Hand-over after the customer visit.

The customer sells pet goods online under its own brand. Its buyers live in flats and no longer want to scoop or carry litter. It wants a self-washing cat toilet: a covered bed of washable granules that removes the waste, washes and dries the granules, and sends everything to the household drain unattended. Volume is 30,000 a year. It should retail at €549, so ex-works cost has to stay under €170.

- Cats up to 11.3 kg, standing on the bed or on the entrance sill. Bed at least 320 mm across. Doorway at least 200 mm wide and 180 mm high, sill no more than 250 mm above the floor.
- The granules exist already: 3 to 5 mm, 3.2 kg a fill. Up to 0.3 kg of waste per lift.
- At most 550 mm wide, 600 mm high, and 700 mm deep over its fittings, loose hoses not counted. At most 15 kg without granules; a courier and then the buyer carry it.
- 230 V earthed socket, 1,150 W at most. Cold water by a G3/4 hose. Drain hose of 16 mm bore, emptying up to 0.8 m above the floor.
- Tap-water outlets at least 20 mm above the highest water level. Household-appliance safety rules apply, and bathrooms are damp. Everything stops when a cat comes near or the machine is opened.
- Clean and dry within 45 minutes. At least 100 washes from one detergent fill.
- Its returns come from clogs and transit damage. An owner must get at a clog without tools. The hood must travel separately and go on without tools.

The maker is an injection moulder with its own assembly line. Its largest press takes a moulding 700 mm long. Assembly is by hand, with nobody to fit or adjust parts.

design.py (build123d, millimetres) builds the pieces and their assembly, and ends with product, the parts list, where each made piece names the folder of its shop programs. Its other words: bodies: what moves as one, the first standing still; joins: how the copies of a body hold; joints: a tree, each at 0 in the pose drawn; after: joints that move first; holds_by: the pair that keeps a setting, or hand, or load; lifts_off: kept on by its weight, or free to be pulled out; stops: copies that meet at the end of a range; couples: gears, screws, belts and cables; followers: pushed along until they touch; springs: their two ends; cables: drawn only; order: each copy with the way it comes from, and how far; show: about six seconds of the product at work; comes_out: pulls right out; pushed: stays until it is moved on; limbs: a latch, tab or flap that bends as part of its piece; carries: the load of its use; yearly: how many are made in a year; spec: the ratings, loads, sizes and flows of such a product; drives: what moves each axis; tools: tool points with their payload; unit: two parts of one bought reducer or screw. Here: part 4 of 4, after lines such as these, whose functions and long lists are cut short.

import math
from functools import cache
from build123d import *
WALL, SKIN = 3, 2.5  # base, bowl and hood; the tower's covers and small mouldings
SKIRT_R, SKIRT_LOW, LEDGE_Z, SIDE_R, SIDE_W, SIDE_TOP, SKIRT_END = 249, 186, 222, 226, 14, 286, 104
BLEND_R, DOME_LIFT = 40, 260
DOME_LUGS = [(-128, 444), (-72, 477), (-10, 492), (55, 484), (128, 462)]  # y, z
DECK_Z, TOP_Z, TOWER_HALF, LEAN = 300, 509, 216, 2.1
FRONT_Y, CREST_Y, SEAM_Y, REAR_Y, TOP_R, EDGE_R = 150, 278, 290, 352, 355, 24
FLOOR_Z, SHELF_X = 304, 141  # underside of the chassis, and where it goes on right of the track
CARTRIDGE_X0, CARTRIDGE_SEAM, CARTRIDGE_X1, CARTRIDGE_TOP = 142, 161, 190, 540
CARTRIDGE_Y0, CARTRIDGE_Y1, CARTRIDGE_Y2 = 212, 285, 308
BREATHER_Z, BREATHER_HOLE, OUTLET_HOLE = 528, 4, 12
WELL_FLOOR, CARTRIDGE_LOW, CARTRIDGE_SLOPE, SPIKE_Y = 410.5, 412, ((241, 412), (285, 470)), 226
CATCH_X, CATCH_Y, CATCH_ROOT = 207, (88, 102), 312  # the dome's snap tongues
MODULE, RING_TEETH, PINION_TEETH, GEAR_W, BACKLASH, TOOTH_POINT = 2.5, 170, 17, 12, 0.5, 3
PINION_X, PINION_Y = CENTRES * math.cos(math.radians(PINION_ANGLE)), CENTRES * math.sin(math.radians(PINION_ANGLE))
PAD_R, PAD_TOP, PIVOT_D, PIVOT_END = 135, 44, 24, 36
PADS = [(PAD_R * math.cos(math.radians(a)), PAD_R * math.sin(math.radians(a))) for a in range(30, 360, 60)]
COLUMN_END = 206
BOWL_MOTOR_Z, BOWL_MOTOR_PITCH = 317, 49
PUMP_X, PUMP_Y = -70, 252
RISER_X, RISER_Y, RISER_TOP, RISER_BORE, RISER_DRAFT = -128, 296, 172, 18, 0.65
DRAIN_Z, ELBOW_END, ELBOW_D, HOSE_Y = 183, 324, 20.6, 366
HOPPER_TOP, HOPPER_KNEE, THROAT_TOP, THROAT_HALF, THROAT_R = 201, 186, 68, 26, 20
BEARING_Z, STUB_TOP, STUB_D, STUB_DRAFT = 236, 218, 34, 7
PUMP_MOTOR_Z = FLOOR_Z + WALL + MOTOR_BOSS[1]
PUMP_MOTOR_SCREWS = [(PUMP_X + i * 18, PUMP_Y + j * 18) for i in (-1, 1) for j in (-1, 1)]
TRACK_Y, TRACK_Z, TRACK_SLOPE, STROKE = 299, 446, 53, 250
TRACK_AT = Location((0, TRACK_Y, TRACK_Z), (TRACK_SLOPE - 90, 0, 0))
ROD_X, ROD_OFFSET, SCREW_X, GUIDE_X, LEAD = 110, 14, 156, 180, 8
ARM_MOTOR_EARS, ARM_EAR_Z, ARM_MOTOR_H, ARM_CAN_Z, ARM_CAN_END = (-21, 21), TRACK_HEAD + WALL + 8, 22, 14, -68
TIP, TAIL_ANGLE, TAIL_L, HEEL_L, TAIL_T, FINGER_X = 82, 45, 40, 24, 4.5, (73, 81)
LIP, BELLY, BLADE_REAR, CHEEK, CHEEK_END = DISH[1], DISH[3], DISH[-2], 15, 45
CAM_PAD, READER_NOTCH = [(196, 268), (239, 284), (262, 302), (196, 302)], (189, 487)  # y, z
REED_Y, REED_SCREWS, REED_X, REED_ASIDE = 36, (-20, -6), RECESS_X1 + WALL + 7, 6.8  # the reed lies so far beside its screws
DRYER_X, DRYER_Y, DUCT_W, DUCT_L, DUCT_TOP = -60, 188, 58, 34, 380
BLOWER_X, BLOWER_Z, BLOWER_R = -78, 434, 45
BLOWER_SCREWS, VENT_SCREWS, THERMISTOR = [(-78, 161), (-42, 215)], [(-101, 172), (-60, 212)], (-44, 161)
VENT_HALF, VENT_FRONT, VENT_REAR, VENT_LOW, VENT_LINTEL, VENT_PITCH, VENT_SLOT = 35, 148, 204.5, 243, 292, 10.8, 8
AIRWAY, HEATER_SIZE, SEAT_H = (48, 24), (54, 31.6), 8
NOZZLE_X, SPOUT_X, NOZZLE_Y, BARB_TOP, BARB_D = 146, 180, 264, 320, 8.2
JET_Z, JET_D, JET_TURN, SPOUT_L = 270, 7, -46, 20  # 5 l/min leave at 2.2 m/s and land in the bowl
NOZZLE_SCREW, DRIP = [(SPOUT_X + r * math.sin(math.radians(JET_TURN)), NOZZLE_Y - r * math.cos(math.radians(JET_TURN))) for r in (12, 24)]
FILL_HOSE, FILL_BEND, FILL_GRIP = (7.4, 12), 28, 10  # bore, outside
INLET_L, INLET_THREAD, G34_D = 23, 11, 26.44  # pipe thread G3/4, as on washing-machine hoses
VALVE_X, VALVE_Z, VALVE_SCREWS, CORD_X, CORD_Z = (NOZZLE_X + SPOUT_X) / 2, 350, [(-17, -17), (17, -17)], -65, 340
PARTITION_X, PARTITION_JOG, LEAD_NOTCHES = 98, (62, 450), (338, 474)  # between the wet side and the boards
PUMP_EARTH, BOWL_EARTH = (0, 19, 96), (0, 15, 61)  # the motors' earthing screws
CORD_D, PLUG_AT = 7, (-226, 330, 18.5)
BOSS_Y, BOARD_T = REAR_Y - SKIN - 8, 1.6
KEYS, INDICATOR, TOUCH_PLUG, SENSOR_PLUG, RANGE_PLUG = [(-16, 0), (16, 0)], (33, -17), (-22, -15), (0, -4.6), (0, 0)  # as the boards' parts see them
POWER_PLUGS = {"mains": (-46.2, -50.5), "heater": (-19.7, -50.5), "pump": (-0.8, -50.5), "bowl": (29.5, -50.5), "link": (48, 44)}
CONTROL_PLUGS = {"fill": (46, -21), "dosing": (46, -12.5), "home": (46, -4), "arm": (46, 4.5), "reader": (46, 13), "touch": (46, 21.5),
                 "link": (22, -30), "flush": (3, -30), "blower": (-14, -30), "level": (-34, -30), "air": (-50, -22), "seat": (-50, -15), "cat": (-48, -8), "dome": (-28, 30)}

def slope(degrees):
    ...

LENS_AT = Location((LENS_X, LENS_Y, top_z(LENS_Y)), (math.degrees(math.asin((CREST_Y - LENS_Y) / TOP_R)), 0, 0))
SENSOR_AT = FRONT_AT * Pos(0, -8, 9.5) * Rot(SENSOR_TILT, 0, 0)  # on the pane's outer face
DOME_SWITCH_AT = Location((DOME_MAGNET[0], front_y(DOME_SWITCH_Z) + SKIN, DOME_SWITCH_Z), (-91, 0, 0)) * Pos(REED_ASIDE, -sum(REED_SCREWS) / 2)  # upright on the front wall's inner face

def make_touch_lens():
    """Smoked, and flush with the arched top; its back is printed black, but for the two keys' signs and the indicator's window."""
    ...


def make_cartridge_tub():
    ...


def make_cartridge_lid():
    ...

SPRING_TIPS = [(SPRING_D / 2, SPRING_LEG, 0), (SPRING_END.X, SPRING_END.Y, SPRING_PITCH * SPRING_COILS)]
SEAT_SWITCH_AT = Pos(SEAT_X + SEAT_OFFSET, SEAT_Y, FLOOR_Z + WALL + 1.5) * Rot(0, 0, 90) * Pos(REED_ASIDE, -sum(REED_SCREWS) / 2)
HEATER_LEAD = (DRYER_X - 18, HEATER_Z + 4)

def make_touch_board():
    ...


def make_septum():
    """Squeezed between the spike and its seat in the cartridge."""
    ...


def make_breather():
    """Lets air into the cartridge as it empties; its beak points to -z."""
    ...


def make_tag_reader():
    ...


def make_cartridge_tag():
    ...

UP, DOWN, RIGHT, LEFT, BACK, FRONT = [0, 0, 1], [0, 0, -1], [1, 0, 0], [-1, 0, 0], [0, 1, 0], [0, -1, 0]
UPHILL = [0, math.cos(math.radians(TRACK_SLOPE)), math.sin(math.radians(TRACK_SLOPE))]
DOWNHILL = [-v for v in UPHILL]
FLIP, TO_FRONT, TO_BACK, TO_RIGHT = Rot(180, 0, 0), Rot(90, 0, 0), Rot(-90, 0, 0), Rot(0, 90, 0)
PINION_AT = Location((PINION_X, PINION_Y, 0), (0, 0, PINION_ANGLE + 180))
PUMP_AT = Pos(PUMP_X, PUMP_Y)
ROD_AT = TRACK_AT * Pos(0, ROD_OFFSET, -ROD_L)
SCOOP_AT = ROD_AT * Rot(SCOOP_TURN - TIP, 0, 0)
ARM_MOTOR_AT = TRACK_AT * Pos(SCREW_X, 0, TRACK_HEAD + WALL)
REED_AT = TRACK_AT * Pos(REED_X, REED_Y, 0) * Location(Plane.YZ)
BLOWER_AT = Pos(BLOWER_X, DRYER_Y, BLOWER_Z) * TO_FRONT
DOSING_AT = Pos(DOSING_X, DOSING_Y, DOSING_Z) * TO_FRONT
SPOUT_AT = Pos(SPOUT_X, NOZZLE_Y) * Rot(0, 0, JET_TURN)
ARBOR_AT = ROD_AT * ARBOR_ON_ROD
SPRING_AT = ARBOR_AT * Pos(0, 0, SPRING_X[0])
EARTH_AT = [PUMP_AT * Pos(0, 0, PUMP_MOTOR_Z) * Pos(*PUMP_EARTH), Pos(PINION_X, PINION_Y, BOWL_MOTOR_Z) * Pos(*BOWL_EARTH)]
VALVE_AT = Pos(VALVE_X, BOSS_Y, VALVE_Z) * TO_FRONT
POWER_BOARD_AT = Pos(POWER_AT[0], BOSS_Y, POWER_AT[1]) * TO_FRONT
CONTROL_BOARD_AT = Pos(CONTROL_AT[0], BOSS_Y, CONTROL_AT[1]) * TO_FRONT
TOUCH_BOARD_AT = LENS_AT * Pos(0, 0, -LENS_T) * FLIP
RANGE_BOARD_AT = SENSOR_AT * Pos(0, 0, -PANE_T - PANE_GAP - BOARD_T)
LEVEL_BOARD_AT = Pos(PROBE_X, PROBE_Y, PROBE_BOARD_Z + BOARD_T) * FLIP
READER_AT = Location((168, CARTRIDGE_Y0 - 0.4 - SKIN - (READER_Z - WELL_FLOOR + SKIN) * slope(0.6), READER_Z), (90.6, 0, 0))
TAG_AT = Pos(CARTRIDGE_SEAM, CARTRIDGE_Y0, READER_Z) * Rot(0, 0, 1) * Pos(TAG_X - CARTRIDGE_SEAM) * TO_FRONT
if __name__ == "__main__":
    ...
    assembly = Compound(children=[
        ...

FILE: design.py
        LENS_AT * make_touch_lens(),  # Touch lens-1
        TOUCH_BOARD_AT * make_touch_board(),  # Touch board-1
        READER_AT * make_tag_reader(),  # Tag reader-1
        Location() * make_cartridge_tub(),  # Cartridge tub-1
        Location() * make_cartridge_lid(),  # Cartridge lid-1
        Pos(CARTRIDGE_SEAM, SPIKE_Y, CARTRIDGE_LOW) * make_septum(),  # Cartridge valve-1
        Pos(CARTRIDGE_SEAM, CARTRIDGE_Y2, BREATHER_Z) * TO_BACK * make_breather(),  # Cartridge breather-1
        TAG_AT * make_cartridge_tag(),  # Cartridge tag-1
    ])


# ---------------------------------------------------------------- product

GREY, WHITE, BLACK, NATURAL, STEEL = "#aaa9a1 plastic", "#f1f0ec plastic", "black plastic", "#e6e2d3 plastic", "stainless steel"
LEAD_SCREW = "lead screw Tr8x8 x 325 with machined ends and flanged acetal nut"


def made(material, finish, *names):
    return {name: {"folder": name.lower().replace(" ", "_"), "material": material, "finish": finish} for name in names}


def standard(size, *names):
    return {name: {"bought": size, "finish": STEEL} for name in names}


def unit(name, finish, material, **grams):
    return {part.replace("_", " "): {"bought": name, "finish": finish, "material": material, "grams": g} for part, g in grams.items()}


def copies(name, count):
    return [f"{name}-{k + 1}" for k in range(count)]


def put(what, way=None, travel=20):
    return {"put": [what] if isinstance(what, str) else what, **({"from": way, "travel": travel} if way else {})}


def group(name, way, travel, *steps):
    return [{"group": name, "steps": list(steps)}, put("@" + name, way, travel)]


def spot(place, x=0, y=0, z=0):
    return [round(v, 3) for v in (place * Pos(x, y, z)).position]


def facing(place, x=0, y=0, z=1):
    return [round(v, 5) for v in (place * Pos(x, y, z)).position - place.position]


pieces = {
    **made("PP", GREY, "Pedestal", "Basin", "Rim", "Bowl", "Side wall right", "Side wall left", "Hopper", "Hopper cover"),
    **made("PP", WHITE, "Dome right", "Dome left"),
    **made("ABS V0", WHITE, "Shell right", "Shell left", "Rear cover"),
    **made("PBT-GF30 V0", WHITE, "Chassis"),
    **made("PP-GF30", WHITE, "Track"),
    **made("PP-GF30", BLACK, "Scoop", "Scoop holder", "Spring arbor", "Impeller", "Grinder", "Pump housing"),
    **made("acetal (POM)", NATURAL, "Pinion", "Shaft sleeve", "Bush", "Screw bush", "Pivot bush", "Bowl pad", "Coupling", "Carriage", "Pump plate", "Tower latch"),
    **made("PPS-GF40", BLACK, "Heater duct", "Heater seat"),
    **made("PBT-GF30 V0", GREY, "Dryer vent"),
    **made("PA6", NATURAL, "Nozzle", "Spout"),
    **made("rubber", "black rubber", "Bearing boot"),
    **made("HDPE", WHITE, "Cartridge tub", "Cartridge lid"),
    **made("PC", BLACK, "Touch lens", "Sensor window"),
    **made("PC", "clear", "Light guide"),
    **made("foam", "black rubber", "Motor pad"),  # closed-cell EPDM
    **made("stainless steel 316", STEEL, "Drive shaft", "Pump shaft", "Guide rod"),
    **made("stainless steel 304", STEEL, "Scoop rod"),
    **made("stainless spring steel 301", STEEL, "Scoop spring"),
    **made("FR4", "green", "Power board", "Control board", "Touch board", "Sensor board", "Range board"),
    **standard("TAPPING 4.2x13", "Base screw"),
    **standard("TAPPING 3.5x13", "Pump screw", "Cover screw", "Bowl motor screw", "Blower screw", "Vent screw", "Nozzle screw", "Track screw", "Dosing screw", "Rear screw", "Shell screw"),
    **standard("TAPPING 2.9x9.5", "Level screw", "Arm motor screw", "Nut screw", "Switch screw", "Seat screw", "Board screw", "Valve screw"),
    **standard("TAPPING 2.9x6.5", "Sensor screw"),
    **standard("TAPPING 2.9x19", "Holder screw"),
    **standard("ISO7045 M4x12 with locking patch", "Pump motor screw"),
    **standard("ISO7045 M4x6", "Earth screw"),
    **standard("DIN6799 4", "Screw clip"),
    **standard("DIN6799 6", "E-clip", "Guide clip", "Pump clip", "Collar clip"),
    **unit("grooved pin ISO 8741 6 x 70", STEEL, "stainless steel 304", Cam_pin=15),
    **unit("slotted spring pin ISO 8752 3 x 12", STEEL, "stainless spring steel 301", Cross_pin=0.4),
    **unit("push-in rubber foot 20 x 9", "black rubber", "rubber", Foot=3),
    "Thrust washer": {"bought": "NYLON M8"},
    **{name: {"bought": "MAGNET 6x6"} for name in ("Magnet", "Seat magnet", "Dome magnet")},
    "Cord gland": {"bought": "GLAND M16"},
    **unit("gland lock nut M16x1.5", GREY, "PA6", Gland_nut=2),
    **unit("mains plug CEE 7/7 250 V 16 A, moulded on its cord", BLACK, "PVC", Mains_plug=45),
    **unit("elbow with union nut G3/4 and washer, on a supply hose of 2.44 m", WHITE, "PA6", Hose_end=18),
    **unit("snap rivet 4 mm", WHITE, "PA6", Dome_rivet=0.2),
    **unit("reversing synchronous gear motor 230 V 14 W 50 rpm 0.75 N m with run capacitor", "zinc steel", "steel", Bowl_motor=560, Bowl_motor_shaft=17),
    **unit("induction motor 230 V 90 W 2800 rpm 0.18 N m, short-time duty, with run capacitor and thermal cut-out", "zinc steel", "steel", Pump_motor=1600, Pump_rotor=50),
    **unit("self-locking worm gear motor 24 V 10 W 165 rpm 0.17 N m, hollow output of 5 mm, with Hall encoder", "zinc steel", "steel", Arm_motor=185, Arm_motor_output=20),
    **unit(LEAD_SCREW, STEEL, "stainless steel 304", Lead_screw=105),
    **unit(LEAD_SCREW, NATURAL, "acetal (POM)", Lead_nut=2),
    **unit("centrifugal blower with brushless motor 24 V 36 W 6800 rpm, 95 m3/h free, 1250 Pa shut", BLACK, "PBT-GF30 V0", Blower=150, Blower_wheel=60),
    **unit("peristaltic dosing pump with gear motor 24 V 3 W 40 rpm", BLACK, "PP", Dosing_pump=100, Dosing_rotor=10),
    **unit("mica air heater 230 V 1000 W with thermostat and thermal fuse", "#b9a98a paint", "mica", Heater=110),
    **unit("twin solenoid water valve 24 V 2 x 5 W, normally closed, G3/4, with strainer and 5 l/min restrictor", NATURAL, "PA6", Water_valve=190),
    **unit("reed switch, flange mount", BLACK, "PA6", Home_switch=3),
    **unit("reed switch, flange mount, with long leads", BLACK, "PA6", Seat_switch=3),
    **unit("reed switch, flange mount, with adhesive back", BLACK, "PA6", Dome_switch=3),
    **unit("NTC air probe 10 kOhm in a push-in rubber plug", "black rubber", "rubber", Air_thermistor=3),
    **unit("toothed ring terminal M4", STEEL, "brass C260", Earth_lug=1),
    **unit("NFC tag reader module 3.3 V", "green", "FR4", Tag_reader=3),
    **unit("self-adhesive NFC tag 20 x 20, 13.56 MHz", WHITE, "PET", Cartridge_tag=0.1),
    **unit("rubber elbow 90 deg, for spigots of 20 and 16 mm", "grey rubber", "rubber EPDM", Drain_elbow=12),
    "Non-return valve": {"bought": "flap valve for hoses of 16 mm, on a drain hose of 3.05 m", "finish": WHITE, "material": "PP", "grams": 10},
    **unit("moulded elbow hose 90 deg, for spigots of 8 mm", "black rubber", "rubber EPDM", Fill_hose=5),
    **unit("spring band clamp 24 mm", STEEL, "stainless spring steel 301", Drain_clamp=3),
    **unit("spring band clamp 21 mm", STEEL, "stainless spring steel 301", Valve_clamp=2.6),
    **unit("spring band clamp 12 mm", STEEL, "stainless spring steel 301", Fill_clamp=1.6),
    **unit("self-adhesive black foam strip 2 x 6 x 6", "black rubber", "foam", Level_baffle=0.01),
    **unit("duckbill valve 4 mm", "clear", "silicone", Cartridge_breather=0.1),
    **unit("self-closing slit valve 12 mm", "clear", "silicone", Cartridge_valve=0.7),
    **unit("washable granules 3 to 5 mm, two refills of 1.6 kg", "#a08a68 plastic", "PP", Granules=3200),
}
pieces["Granules"]["prop"] = True
pieces["Water valve"]["threads"] = [{"male": True, "d": G34_D, "pitch": 1.814, "from": [0, 0, -INLET_L], "to": [0, 0, INLET_THREAD - INLET_L]}]

pieces["Hose end"]["threads"] = [{"male": False, "d": G34_D, "pitch": 1.814, "from": [0, 0, 0], "to": [0, 0, INLET_THREAD - 1]}]
pieces["Gland nut"]["threads"] = [{"male": False, "d": 16, "pitch": 1.5, "from": [0, 0, 0], "to": [0, 0, 5]}]
pieces["Pump motor"]["threads"] = [{"male": False, "d": 4, "pitch": 0.7, "from": [x - PUMP_X, y - PUMP_Y, 0], "to": [x - PUMP_X, y - PUMP_Y, 10]} for x, y in PUMP_MOTOR_SCREWS]
for motor, (x, y, z) in (("Pump motor", PUMP_EARTH), ("Bowl motor", BOWL_EARTH)):
    pieces[motor].setdefault("threads", []).append({"male": False, "d": 4, "pitch": 0.7, "from": [x, y, z], "to": [x, y, z - 7]})

arm_copies = ["Carriage-1", "Lead nut-1", *copies("Nut screw", 2), "Magnet-1", "Scoop rod-1", "Cross pin-1", "Scoop holder-1", "Holder screw-1", "Thrust washer-1", "Spring arbor-1", "Scoop spring-1", "Cross pin-2"]
pump_steps = [
    put("Pump housing-1"),
    put("Hopper-1", UP, 140),
    *group("pump shaft", DOWN, 250, put("Pump shaft-1"), put("Grinder-1", DOWN, 45), put("Impeller-1", DOWN)),
    put("Pump plate-1", DOWN),
    put(copies("Pump screw", 3), UP),
    *group("hopper cover", UP, 70, put("Hopper cover-1"), put("Bearing boot-1", UP), put("Bush-1", UP)),
    put(copies("Cover screw", 3), UP),
    put("Coupling-1", UP),
    put("Pump clip-1", LEFT, 26),
    *group("drain elbow", UP, 50, put("Drain elbow-1"), put("Drain clamp-1", DOWN, 10), put("Valve clamp-1", BACK, 12), put("Non-return valve-1", BACK)),
]
arm_steps = [
    put("Track-1"),
    put("Cam pin-1", LEFT, 80),
    *group("carriage", RIGHT, 100, put("Carriage-1"), put("Magnet-1", DOWNHILL, 30), put("Lead nut-1", DOWNHILL, 30), put(copies("Nut screw", 2), DOWNHILL)),
    put("Guide rod-1", UPHILL, 310),
    put(copies("Guide clip", 2), RIGHT, 14),
    put("Screw bush-1", DOWNHILL),
    put("Lead screw-1", UPHILL, 320),
    put(["Arm motor-1", "Arm motor output-1"], UPHILL, 40),
    put(copies("Arm motor screw", 2), UPHILL),
    put("Screw clip-1", LEFT, 14),
    put("Home switch-1", RIGHT, 60),
    put(copies("Switch screw", 2), RIGHT),
]


def hose_steps(k):
    steps = [put(f"Fill hose-{k}"), put(f"Fill clamp-{2 * k - 1}", DOWN, 10), put(f"Fill clamp-{2 * k}", BACK, 10)]
    return [{"group": f"fill hose {k}", "steps": steps}, {"put": [f"@fill hose {k}"], "path": [[0, 0, FILL_GRIP + 0.5], [80, 0, 0]]}]


tower_steps = [
    put("Chassis-1"),
    {"group": "arm drive", "steps": arm_steps},
    {"put": ["@arm drive"], "path": [[0, 0, 26], [140, 0, 0]]},
    put(copies("Track screw", 2), UP),
    put("Track screw-3", RIGHT),
    put("Nozzle-1", UP, 16),
    put("Spout-1", DOWN),
    put("Nozzle screw-1", UP),
    *hose_steps(1),
    *hose_steps(2),
    put("Seat switch-1", UP),
    put(copies("Seat screw", 2), UP),
    put("Bush-2", UP, 110),
    *group("bowl drive", UP, 140, put(["Bowl motor-1", "Bowl motor shaft-1"]), put("Shaft sleeve-1", DOWN), put("Drive shaft-1", DOWN), put("Collar clip-1", LEFT, 14)),
    put(copies("Bowl motor screw", 4), UP, 70),
    put("Pinion-1", DOWN, 25),
    put("E-clip-1", LEFT, 30),
    put("Motor pad-1", UP),
    put(["Pump motor-1", "Pump rotor-1"], UP, 60),
    put(copies("Pump motor screw", 4), DOWN),
    put("Coupling-2", DOWN),
    put("Pump clip-2", LEFT, 26),
    put(copies("Earth lug", 2), UP),
    put(copies("Earth screw", 2), UP),
    put("Air thermistor-1", UP, 30),
    put("Heater seat-1", UP),
    put("Heater-1", UP, 80),
    put("Heater duct-1", UP, 80),
    put(["Blower-1", "Blower wheel-1"], UP, 40),
    put(copies("Blower screw", 2), UP),
    put("Dryer vent-1", DOWN),
    put(copies("Vent screw", 2), DOWN),
    *group("level sensor", UP, 20, put("Sensor board-1"), put("Level baffle-1", DOWN)),
    put(copies("Level screw", 2), UP),
    # the arbor is turned against the spring until its hole meets the rod's
    *group("scoop", DOWNHILL, 260, put("Scoop rod-1"), put("Scoop holder-1", LEFT, 140), put("Holder screw-1", RIGHT, 25), put("Thrust washer-1", LEFT, 110), put("Scoop-1", LEFT, 190),
           *group("spring", LEFT, 70, put("Spring arbor-1"), put("Scoop spring-1", RIGHT, 55)), put("Cross pin-2", facing(ARBOR_AT, 1, 0, 0), 14)),
    put("Cross pin-1", LEFT, 14),
    # the mains leads are long enough to be plugged in while the cover stands 100 behind its place
    *group("rear cover", BACK, 90, put("Rear cover-1"), put(["Power board-1", "Control board-1", "Water valve-1"], FRONT, 70), put(["Dosing pump-1", "Dosing rotor-1"], FRONT, 70),
           put(copies("Board screw", 8) + copies("Valve screw", 2) + copies("Dosing screw", 2), FRONT), put("Cord gland-1", BACK), put("Gland nut-1", FRONT)),
    put(copies("Rear screw", 3), BACK, 80),
    # the hoses are clamped and the other leads plugged in while the tower is open; the shells' leads and the detergent tube reach them while they are held over it
    *group("left shell", UP, 200, put("Shell left-1"), put("Dome switch-1", facing(DOME_SWITCH_AT)), *group("cat sensor", facing(SENSOR_AT), 30, put("Sensor window-1"), put("Range board-1", facing(SENSOR_AT, z=-1), 30), put(copies("Sensor screw", 2), facing(SENSOR_AT, z=-1)))),
    *group("right shell", UP, 210, put("Shell right-1"), put("Tag reader-1", facing(READER_AT), 10), *group("keys", facing(LENS_AT), 20, put("Touch lens-1"), put("Touch board-1", facing(LENS_AT, z=-1)))),
    # the arm is run half down its track, which clears the driver's way
    {**put(copies("Shell screw", 4), DOWN, 180), "aside": {copy: [round(v * 150, 1) for v in DOWNHILL] for copy in [*arm_copies, "Scoop-1"]}},
]


def run(d, finish, *corners, aside=0):
    """A cable or hose along straights, with a bend of a little over three diameters at each corner."""
    points = [Vector(*p) for p in corners]
    ways = [(b - a).normalized() for a, b in zip(points, points[1:])]
    shift = Vector(aside, 0, 0)
    through = [(points[0] + shift, ways[0])]
    for p, into, out in zip(points[1:], ways, ways[1:]):
        turn = into.get_angle(out)
        reach = (3.15 * d + 2 * abs(aside)) * slope(turn / 2)
        through.append((p - into * reach + shift, into))
        if turn > 0.1:
            shift = shift.rotate(Axis((0, 0, 0), into.cross(out)), turn)
            through.append((p + out * reach + shift, out))
    through.append((points[-1] + shift, ways[-1]))
    through = [now for now, last in zip(through, [None, *through]) if not last or (now[0] - last[0]).length > 1]
    return {"d": d, "finish": finish, "through": [["frame", [round(v, 2) for v in p], [round(v, 4) for v in way]] for p, way in through]}


def twin(*corners):
    """Two leads side by side."""
    return [run(1.6, finish, *corners, aside=aside) for finish, aside in (("red plastic", -1), ("black plastic", 1))]


def socket(board, at, high, lead):
    """The mouth of a board's socket, and the point to which its cable stands straight out."""
    return spot(board, *at, high), spot(board, *at, high + lead)


def power(name, lead):
    return socket(POWER_BOARD_AT, POWER_PLUGS[name], BOARD_T + (7 if name == "link" else 12), lead)


def control(name, lead):
    return socket(CONTROL_BOARD_AT, CONTROL_PLUGS[name], BOARD_T + 6.5, lead)


WIRE, MAINS, EARTH, HOSE = "grey plastic", "black rubber", "green plastic", "clear"
ACROSS_Y, HEATER_Y = 286, 224  # where cables pass behind the recess and behind the heater duct

# Rails
#   230 V, 5 A: cord, fuse T6.3A on the power board. Class I: the cord's earth core goes by ring terminals to both mains motors.
#   24 V, 3.75 A: IRM-90-24 on the power board, by the link cable to the control board.
#   3.3 V, 1 A: R-78E3.3 on the control board.
# Loads and inputs
#   heater, 4.3 A: relay K1, power J2; on only while the blower runs, with its thermostat and thermal fuse in series.
#     63 m3/h leave the slats at 67 degrees; the air thermistor, control J14, drops K1 over 70
#   waste pump, 0.5 A: relay K2, power J3
#   bowl motor, 0.08 A: relay K3, reversed by K4, power J4
#   arm motor, 0.4 A, limited to 0.78 A: DRV8871, control J2, whose encoder gives depth and stall; home switch: control J7
#   fill valve and flush valve, 0.2 A each: Q1 and Q2, both in series with Q5, control J3 and J4; a fill ends after 3 minutes at most
#   dosing pump, 0.13 A: Q3, control J5; blower, 1.5 A: Q4, control J6
#   cat sensor, a time-of-flight ranger: J8; level sensor: J9; tag reader: J10; keys and indicator: J11; seat switch: J13; dome switch: J15
# There is no stop button: the cat sensor, the seat switch and the dome switch halt drives, heater and water, and without power the relays drop and the valves shut.
LOW_NOTCH, HIGH_NOTCH = LEAD_NOTCHES
cables = [
    run(CORD_D, MAINS, *power("mains", 26), (CORD_X, 301, CORD_Z), (CORD_X, REAR_Y, CORD_Z), (CORD_X, 402, CORD_Z), (CORD_X, 402, 18.5), (PLUG_AT[0], 402, 18.5), PLUG_AT),
    run(2.2, EARTH, spot(POWER_BOARD_AT, POWER_PLUGS["mains"][0], POWER_PLUGS["mains"][1] + 5, BOARD_T + 12), (-21, 312, 336.5), (-10, 289, 352), (-10, 291, 398), spot(EARTH_AT[0], 1.1, 24, 2.2), spot(EARTH_AT[0], 1.1, 14, 2.2)),
    run(2.2, EARTH, spot(EARTH_AT[0], -1.1, 14, 2.2), spot(EARTH_AT[0], -1.1, 23, 2.2), (-108, 284, 392), spot(EARTH_AT[1], 0, 30, 2.2), spot(EARTH_AT[1], 0, 14, 2.2)),
    run(5, WIRE, *power("heater", 31), (-30, 297, HEATER_LEAD[1]), (-84, 297, HEATER_LEAD[1]), (-84, 335, HEATER_LEAD[1]), (-122, 335, HEATER_LEAD[1]), (-113, HEATER_Y, HEATER_LEAD[1]), (HEATER_LEAD[0], HEATER_Y, HEATER_LEAD[1]), (HEATER_LEAD[0], DRYER_Y + HEATER_SIZE[1] / 2, HEATER_LEAD[1])),
    run(6, MAINS, *power("pump", 23), (24, 305, 374), (-120, 313, 351), (-120, 313, PUMP_MOTOR_Z + 83), spot(PUMP_AT, 0, 61, PUMP_MOTOR_Z + 83), spot(PUMP_AT, 0, 37, PUMP_MOTOR_Z + 83)),
    run(6, MAINS, *power("bowl", 31), (54, 297, 371), (PINION_X, 295, BOWL_MOTOR_Z + 45), (PINION_X, PINION_Y + 36, BOWL_MOTOR_Z + 45)),
    run(4, WIRE, *power("link", 31), *control("link", 31)[::-1]),
    *twin(*control("flush", 45), (-96, 288, 411), (-50, ACROSS_Y, 410), (52, ACROSS_Y, 398), (64, ACROSS_Y, LOW_NOTCH - 4), (118, ACROSS_Y, LOW_NOTCH - 4), (137, 291, 342), (134, 291, 364), spot(VALVE_AT, NOZZLE_X - VALVE_X, 30, 50.5), spot(VALVE_AT, NOZZLE_X - VALVE_X, 30, 40)),
    *twin(*control("fill", 47), (58, ACROSS_Y, 404), (70, ACROSS_Y, LOW_NOTCH - 0.5), (114, ACROSS_Y, LOW_NOTCH - 0.5), (131, 295, 346), (131, 295, 361), (162, 293, 363), spot(VALVE_AT, SPOUT_X - VALVE_X, 30, 50.5), spot(VALVE_AT, SPOUT_X - VALVE_X, 30, 40)),
    *twin(*control("dosing", 47), (64, ACROSS_Y, 411), (76, ACROSS_Y, LOW_NOTCH + 3.7), (104, ACROSS_Y, LOW_NOTCH + 3.7), spot(DOSING_AT, 0, -24, 34), spot(DOSING_AT, 0, -13.5, 34)),
    *twin(*control("home", 14), (-54, 320, 434), (-36, 342, 455), (53, 340, 456), (53, 287, HIGH_NOTCH - 3), (71, 287, HIGH_NOTCH - 3), (71, 340, 457), spot(REED_AT, -REED_ASIDE, 33, 3), spot(REED_AT, -REED_ASIDE, REED_SCREWS[1] + 5, 3)),
    run(3.5, WIRE, *control("arm", 21), (-45, 312, 446), (20, 320, 484), (50, 320, 484), (50, ACROSS_Y, HIGH_NOTCH + 3.5), (74, ACROSS_Y, HIGH_NOTCH + 3.5), spot(ARM_MOTOR_AT, ARM_CAN_END - 14, 0, ARM_CAN_Z), spot(ARM_MOTOR_AT, ARM_CAN_END, 0, ARM_CAN_Z)),
    run(3, WIRE, *control("reader", 35), (-20, 296, 469), (18, 282, 469), (22, 192, 469), (62, 188, 469), (76, 210, 472), (110, *READER_NOTCH), (144, *READER_NOTCH), spot(READER_AT, 0, 8, 17), spot(READER_AT, 0, 8, 6)),
    run(3, WIRE, *control("touch", 28), (-20, 303, 482), (10, 290, 482), (10, 200, 480), (48, 200, 478), *socket(TOUCH_BOARD_AT, TOUCH_PLUG, BOARD_T + 5.7, 13)[::-1]),
    *twin(*control("blower", 24), (-146, 280, BLOWER_Z), spot(BLOWER_AT, -68), spot(BLOWER_AT, -52)),
    run(3, WIRE, *control("level", 24), *socket(LEVEL_BOARD_AT, SENSOR_PLUG, -5.7, -20)[::-1]),
    run(3, WIRE, *control("cat", 24), (-168, 270, 465), (-166, 215, 420), (-160, 165, 415), *socket(RANGE_BOARD_AT, RANGE_PLUG, -5.7, -11)[::-1]),
    *twin(*control("dome", 153), (-150, 180, 443), spot(DOME_SWITCH_AT, -REED_ASIDE, REED_SCREWS[1] + 19, 3), spot(DOME_SWITCH_AT, -REED_ASIDE, REED_SCREWS[1] + 5, 3)),
    *twin(*control("seat", 30), (-184, 270, 380), (-170, 250, 326), spot(SEAT_SWITCH_AT, -REED_ASIDE, REED_SCREWS[1] + 19, 3), spot(SEAT_SWITCH_AT, -REED_ASIDE, REED_SCREWS[1] + 5, 3)),
    *twin(*control("air", 18), (-160, 270, 404), (-116, 205, 392), (-104, 164, 391), (*THERMISTOR, 391), (*THERMISTOR, FLOOR_Z + WALL + 3)),
    # detergent, 2.9 ml a wash from 358 ml, through the dosing pump to its drip pipe; the silicone tubes are stretched over their spigots and drawn up to them
    run(5, HOSE, (CARTRIDGE_SEAM, SPIKE_Y, WELL_FLOOR - 12), (CARTRIDGE_SEAM, SPIKE_Y, 381), (200, SPIKE_Y, 381), (200, 262, 381), (200, 262, 455), (200, 335, 455), (200, 335, 326), spot(DOSING_AT, 8, -44, -11), spot(DOSING_AT, 8, -22, -11)),
    run(5, HOSE, spot(DOSING_AT, -8, -22, -11), spot(DOSING_AT, -8, -44, -11), (108, 302, 326), (DRIP[0], 302, 326), (DRIP[0], 274, 338), (*DRIP, 338), (*DRIP, BARB_TOP)),
    # the first lengths of the supply and the drain hose
    run(14, "white plastic", spot(VALVE_AT, 0, -36, -INLET_L - 11), spot(VALVE_AT, 0, 7 - VALVE_Z, -INLET_L - 11), (40, 440, 7), (-120, 600, 7)),
    run(21, "white plastic", (RISER_X, HOSE_Y, DRAIN_Z), (RISER_X, 450, DRAIN_Z), (RISER_X - 20, 450, 10.5), (-230, 600, 10.5)),
]


CATCH_SPAN, CATCH_BEND = (CATCH_X - 2, CATCH_X + 3.5), 4
CATCHES_BENT = {"right catch": CATCH_BEND, "left catch": CATCH_BEND}

product = {
    "name": "Self-washing cat toilet with dome",
    "yearly": 30000,
    "pieces": pieces,
    "bodies": {
        "frame": ["Pedestal-1"],
        "bowl": ["Bowl-1", "Granules-1"],
        "pinion": ["Bowl motor shaft-1", "Shaft sleeve-1", "Drive shaft-1", "Pinion-1", "E-clip-1", "Collar clip-1"],
        "arm": arm_copies,
        "scoop": ["Scoop-1"],
        "lead screw": ["Lead screw-1", "Arm motor output-1", "Screw clip-1"],
        "impeller": ["Pump shaft-1", "Impeller-1", "Grinder-1", "Coupling-1", "Pump clip-1"],
        "pump rotor": ["Pump rotor-1", "Coupling-2", "Pump clip-2"],
        "blower wheel": ["Blower wheel-1"],
        "dosing rotor": ["Dosing rotor-1"],
        "dome": ["Dome right-1", "Dome left-1", "Dome magnet-1", *copies("Dome rivet", len(DOME_LUGS))],
    },
    "joins": [
        *[[foot, "Pedestal-1", "snap"] for foot in copies("Foot", 4)],
        *[[seated, "Basin-1", "snap"] for seated in copies("Bowl pad", len(PADS)) + ["Pivot bush-1"]],
        ["Granules-1", "Bowl-1", "rests"],
        ["Rim-1", "Basin-1", "snap"],
        *[[wall, "Rim-1", "snap"] for wall in ("Side wall right-1", "Side wall left-1")],
        ["Seat magnet-1", "Rim-1", "snap"],
        ["Dome magnet-1", "Dome left-1", "snap"],
        ["Light guide-1", "Rim-1", "rests"],
        ["Pump plate-1", "Basin-1", "rests"],
        ["Hopper-1", "Pump housing-1", "weld"],
        *[[rivet, half, "snap"] for rivet in copies("Dome rivet", len(DOME_LUGS)) for half in ("Dome right-1", "Dome left-1")],
        *[[latch, "Rim-1", "snap"] for latch in copies("Tower latch", 3)],
        *[["Drain elbow-1", spigot, "press"] for spigot in ("Pump housing-1", "Non-return valve-1")],
        *[[clamp, "Drain elbow-1", "clamp"] for clamp in ("Drain clamp-1", "Valve clamp-1")],
        *[[hose, spigot, "press"] for hose, outlet in zip(copies("Fill hose", 2), ("Nozzle-1", "Spout-1")) for spigot in (outlet, "Water valve-1")],
        *[[clamp, f"Fill hose-{k // 2 + 1}", "clamp"] for k, clamp in enumerate(copies("Fill clamp", 4))],
        ["Air thermistor-1", "Chassis-1", "snap"],
        ["Bearing boot-1", "Hopper cover-1", "press"],
        ["Bush-1", "Bearing boot-1", "press"],
        ["Bush-2", "Chassis-1", "snap"],
        ["Screw bush-1", "Track-1", "snap"],
        # the hubs are pushed on with a light press; their flats carry the torque, and E-clips and shoulders hold them along the shafts
        *[[hub, "Pump shaft-1", "press"] for hub in ("Impeller-1", "Grinder-1", "Coupling-1")],
        ["Coupling-2", "Pump rotor-1", "press"],
        ["Pump clip-1", "Pump shaft-1", "snap"],
        ["Pump clip-2", "Pump rotor-1", "snap"],
        ["Shaft sleeve-1", "Bowl motor shaft-1", "press"],
        ["Shaft sleeve-1", "Drive shaft-1", "press"],
        ["Pinion-1", "Drive shaft-1", "press"],
        *[[clip, "Drive shaft-1", "snap"] for clip in ("E-clip-1", "Collar clip-1")],
        ["Screw clip-1", "Lead screw-1", "snap"],
        *[[clip, "Guide rod-1", "snap"] for clip in copies("Guide clip", 2)],
        *[[pressed, "Track-1", "press"] for pressed in ("Cam pin-1", "Guide rod-1")],
        ["Magnet-1", "Carriage-1", "snap"],
        *[["Cross pin-1", pinned, "press"] for pinned in ("Scoop rod-1", "Carriage-1")],
        *[["Cross pin-2", pinned, "press"] for pinned in ("Scoop rod-1", "Spring arbor-1")],
        ["Sensor window-1", "Shell left-1", "glue"],
        ["Dome switch-1", "Shell left-1", "glue"],
        ["Touch lens-1", "Shell right-1", "glue"],
        ["Touch board-1", "Touch lens-1", "glue"],
        ["Tag reader-1", "Shell right-1", "glue"],
        ["Cartridge tub-1", "Cartridge lid-1", "weld"],
        ["Cartridge tag-1", "Cartridge tub-1", "glue"],  # the label's own acrylic adhesive for polyethylene, on a flame-treated face
        ["Cartridge valve-1", "Shell right-1", "press"],  # the rubber grips the spike, and pulls off it with the cartridge
        ["Level baffle-1", "Sensor board-1", "glue"],
    ],
    "joints": [
        {"name": "bowl", "type": "hinge", "on": "frame", "moves": "bowl", "at": [0, 0, PAD_TOP - 4], "axis": UP, "lifts_off": True},
        {"name": "pinion", "type": "hinge", "on": "frame", "moves": "pinion", "at": spot(PINION_AT, z=COLUMN_END + 4), "axis": UP},
        {"name": "arm", "type": "slide", "on": "frame", "moves": "arm", "at": spot(TRACK_AT, GUIDE_X), "axis": DOWNHILL, "range": [0, STROKE]},
        {"name": "tip", "type": "hinge", "on": "arm", "moves": "scoop", "at": spot(ROD_AT, 75), "axis": RIGHT, "range": [0, TIP]},
        {"name": "lead screw", "type": "hinge", "on": "frame", "moves": "lead screw", "at": spot(ARM_MOTOR_AT), "axis": UPHILL},
        {"name": "impeller", "type": "hinge", "on": "frame", "moves": "impeller", "at": spot(PUMP_AT, z=BEARING_Z - 4), "axis": UP},
        {"name": "pump", "type": "hinge", "on": "frame", "moves": "pump rotor", "at": spot(PUMP_AT, z=PUMP_MOTOR_Z + 10), "axis": UP},
        {"name": "blower", "type": "hinge", "on": "frame", "moves": "blower wheel", "at": spot(BLOWER_AT), "axis": FRONT},
        {"name": "dosing", "type": "hinge", "on": "frame", "moves": "dosing rotor", "at": spot(DOSING_AT), "axis": FRONT},
        {"name": "dome off", "type": "slide", "on": "frame", "moves": "dome", "at": [0, 0, SIDE_TOP], "axis": UP, "range": [0, DOME_LIFT], "comes_out": True, "holds_by": "hand", "after": CATCHES_BENT},
    ],
    "limbs": [
        {"name": f"{side} catch", "of": f"Dome {side}-1", "box": [[min(way * x for x in CATCH_SPAN), CATCH_Y[0] - 1, DECK_Z - 12], [max(way * x for x in CATCH_SPAN), CATCH_Y[1] + 1, CATCH_ROOT - 1]],
         "at": [way * (CATCH_X + 1), sum(CATCH_Y) / 2, CATCH_ROOT - 1], "axis": [0, -way, 0], "range": [0, CATCH_BEND]}
        for side, way in (("right", 1), ("left", -1))
    ],
    "springs": [{"copy": "Scoop spring-1", "from": ["arm", spot(SPRING_AT, *SPRING_TIPS[0])], "to": ["scoop", spot(SPRING_AT, *SPRING_TIPS[1])]}],
    "stops": [{"joint": "arm", "at": end, "between": ["Carriage-1", "Track-1"]} for end in (0, STROKE)] + [{"joint": "dome off", "at": 0, "between": ["Dome right-1", "Side wall right-1"]}],
    "couples": [
        {"follows": "pinion", "drive": "bowl", "ratio": -RING_TEETH / PINION_TEETH, "between": ["Pinion-1", "Bowl-1"]},
        {"follows": "lead screw", "drive": "arm", "ratio": 360 / LEAD, "between": ["Lead screw-1", "Lead nut-1"], "unit": True},
    ],
    "followers": [{"joint": "tip", "between": ["Scoop-1", "Cam pin-1"], "toward": 1}, {"joint": "impeller", "between": ["Coupling-1", "Coupling-2"], "pushed": True}],
    "drives": [
        {"joint": "bowl", "by": ["Bowl motor-1", "Bowl motor shaft-1"], "rated": 6, "peak": 6.7, "speed": 30},
        {"joint": "arm", "by": ["Arm motor-1", "Arm motor output-1"], "rated": 70, "peak": 130, "speed": 22, "brake": True},  # the peak is the driver's current limit; its brake is the self-locking worm
        {"joint": "pump", "by": ["Pump motor-1", "Pump rotor-1"], "rated": 0.18, "peak": 0.3, "speed": 16800},
        {"joint": "blower", "by": ["Blower-1", "Blower wheel-1"], "rated": 0.03, "peak": 0.045, "speed": 40800},
        {"joint": "dosing", "by": ["Dosing pump-1", "Dosing rotor-1"], "rated": 0.1, "peak": 0.2, "speed": 240},
    ],
    "tools": [{"on": "Scoop-1", "at": spot(SCOOP_AT, 60, *BELLY), "payload_kg": 0.3}],
    "cables": cables,
    "order": [
        put("Pedestal-1"),
        put(copies("Foot", 4), DOWN),
        put("Basin-1", UP, 70),
        put(copies("Base screw", 6), DOWN),
        put(copies("Bowl pad", len(PADS)) + ["Pivot bush-1"], UP, 190),
        *group("hopper and pump", UP, 200, *pump_steps),
        put("Bowl-1", UP, 180),
        put("Granules-1", UP, 160),
        *group("rim", UP, 120, put("Rim-1"), put("Seat magnet-1", UP)),
        put("Light guide-1", UP, 200),
        *group("tower", UP, 200, *tower_steps),
        put(copies("Tower latch", 2), BACK, 30),
        put("Tower latch-3", FRONT, 30),
        *group("cartridge", UP, 110, put("Cartridge tub-1"), put(["Cartridge valve-1", "Cartridge breather-1"], LEFT), put("Cartridge lid-1", LEFT, 30), put("Cartridge tag-1", facing(TAG_AT))),
        put(["Side wall right-1", "Side wall left-1"], UP, 120),
        *group("dome", UP, 250, put("Dome right-1"), put("Dome left-1", LEFT), put(copies("Dome rivet", len(DOME_LUGS)), RIGHT, 12), put("Dome magnet-1", DOWN)),
        put("Hose end-1", BACK),
        put("Mains plug-1", LEFT, 60),
    ],
    "show": [
        {"move": CATCHES_BENT, "seconds": 0.2},
        {"move": {"dome off": DOME_LIFT}, "seconds": 0.7},
        {"move": {"arm": STROKE, "bowl": 60}, "seconds": 1.5},
        {"move": {"bowl": 240}, "seconds": 1, "steady": True},
        {"move": {"arm": 0, "bowl": 300}, "seconds": 1.5},
        {"move": {"pump": 1440, "dosing": 360, "blower": 1440, "bowl": 360}, "seconds": 1, "steady": True},
        {"move": {"dome off": 0}, "seconds": 0.7},
        {"move": dict.fromkeys(CATCHES_BENT, 0), "seconds": 0.2},
    ],
    "carries": [{"on": ["Bowl-1"], "newtons": 111}, {"on": ["Side wall right-1", "Side wall left-1"], "newtons": 111}],  # a cat of 11.3 kg
    "spec": {
        "size": [2 * SKIRT_R, 622, 533],
        "grams": 11300 + 1500,
        "volts": 230,
        "watts": 1150,
        "mates": [["Water valve-1", "G3/4"]],
        "hot": {"Heater-1": 120},  # its mica frame, where the thermostat opens
        "flows": [
            {"of": "water", "in": [PUMP_X + 12, PUMP_Y, THROAT_TOP + 10], "out": [RISER_X, HOSE_Y - 3, DRAIN_Z], "bore": 12},
            {"of": "water", "in": [NOZZLE_X, SEAM_Y + 5, VALVE_Z], "out": [NOZZLE_X, NOZZLE_Y, FLOOR_Z - 8], "bore": 4},
            {"of": "water", "in": [SPOUT_X, SEAM_Y + 5, VALVE_Z], "out": spot(SPOUT_AT, 0, 3 - SPOUT_L, JET_Z), "bore": 4},
            {"of": "air", "in": [DRYER_X, DRYER_Y, DUCT_TOP + 6], "out": [DRYER_X, VENT_FRONT + 8, VENT_LINTEL - 20]},
        ],
    },
}
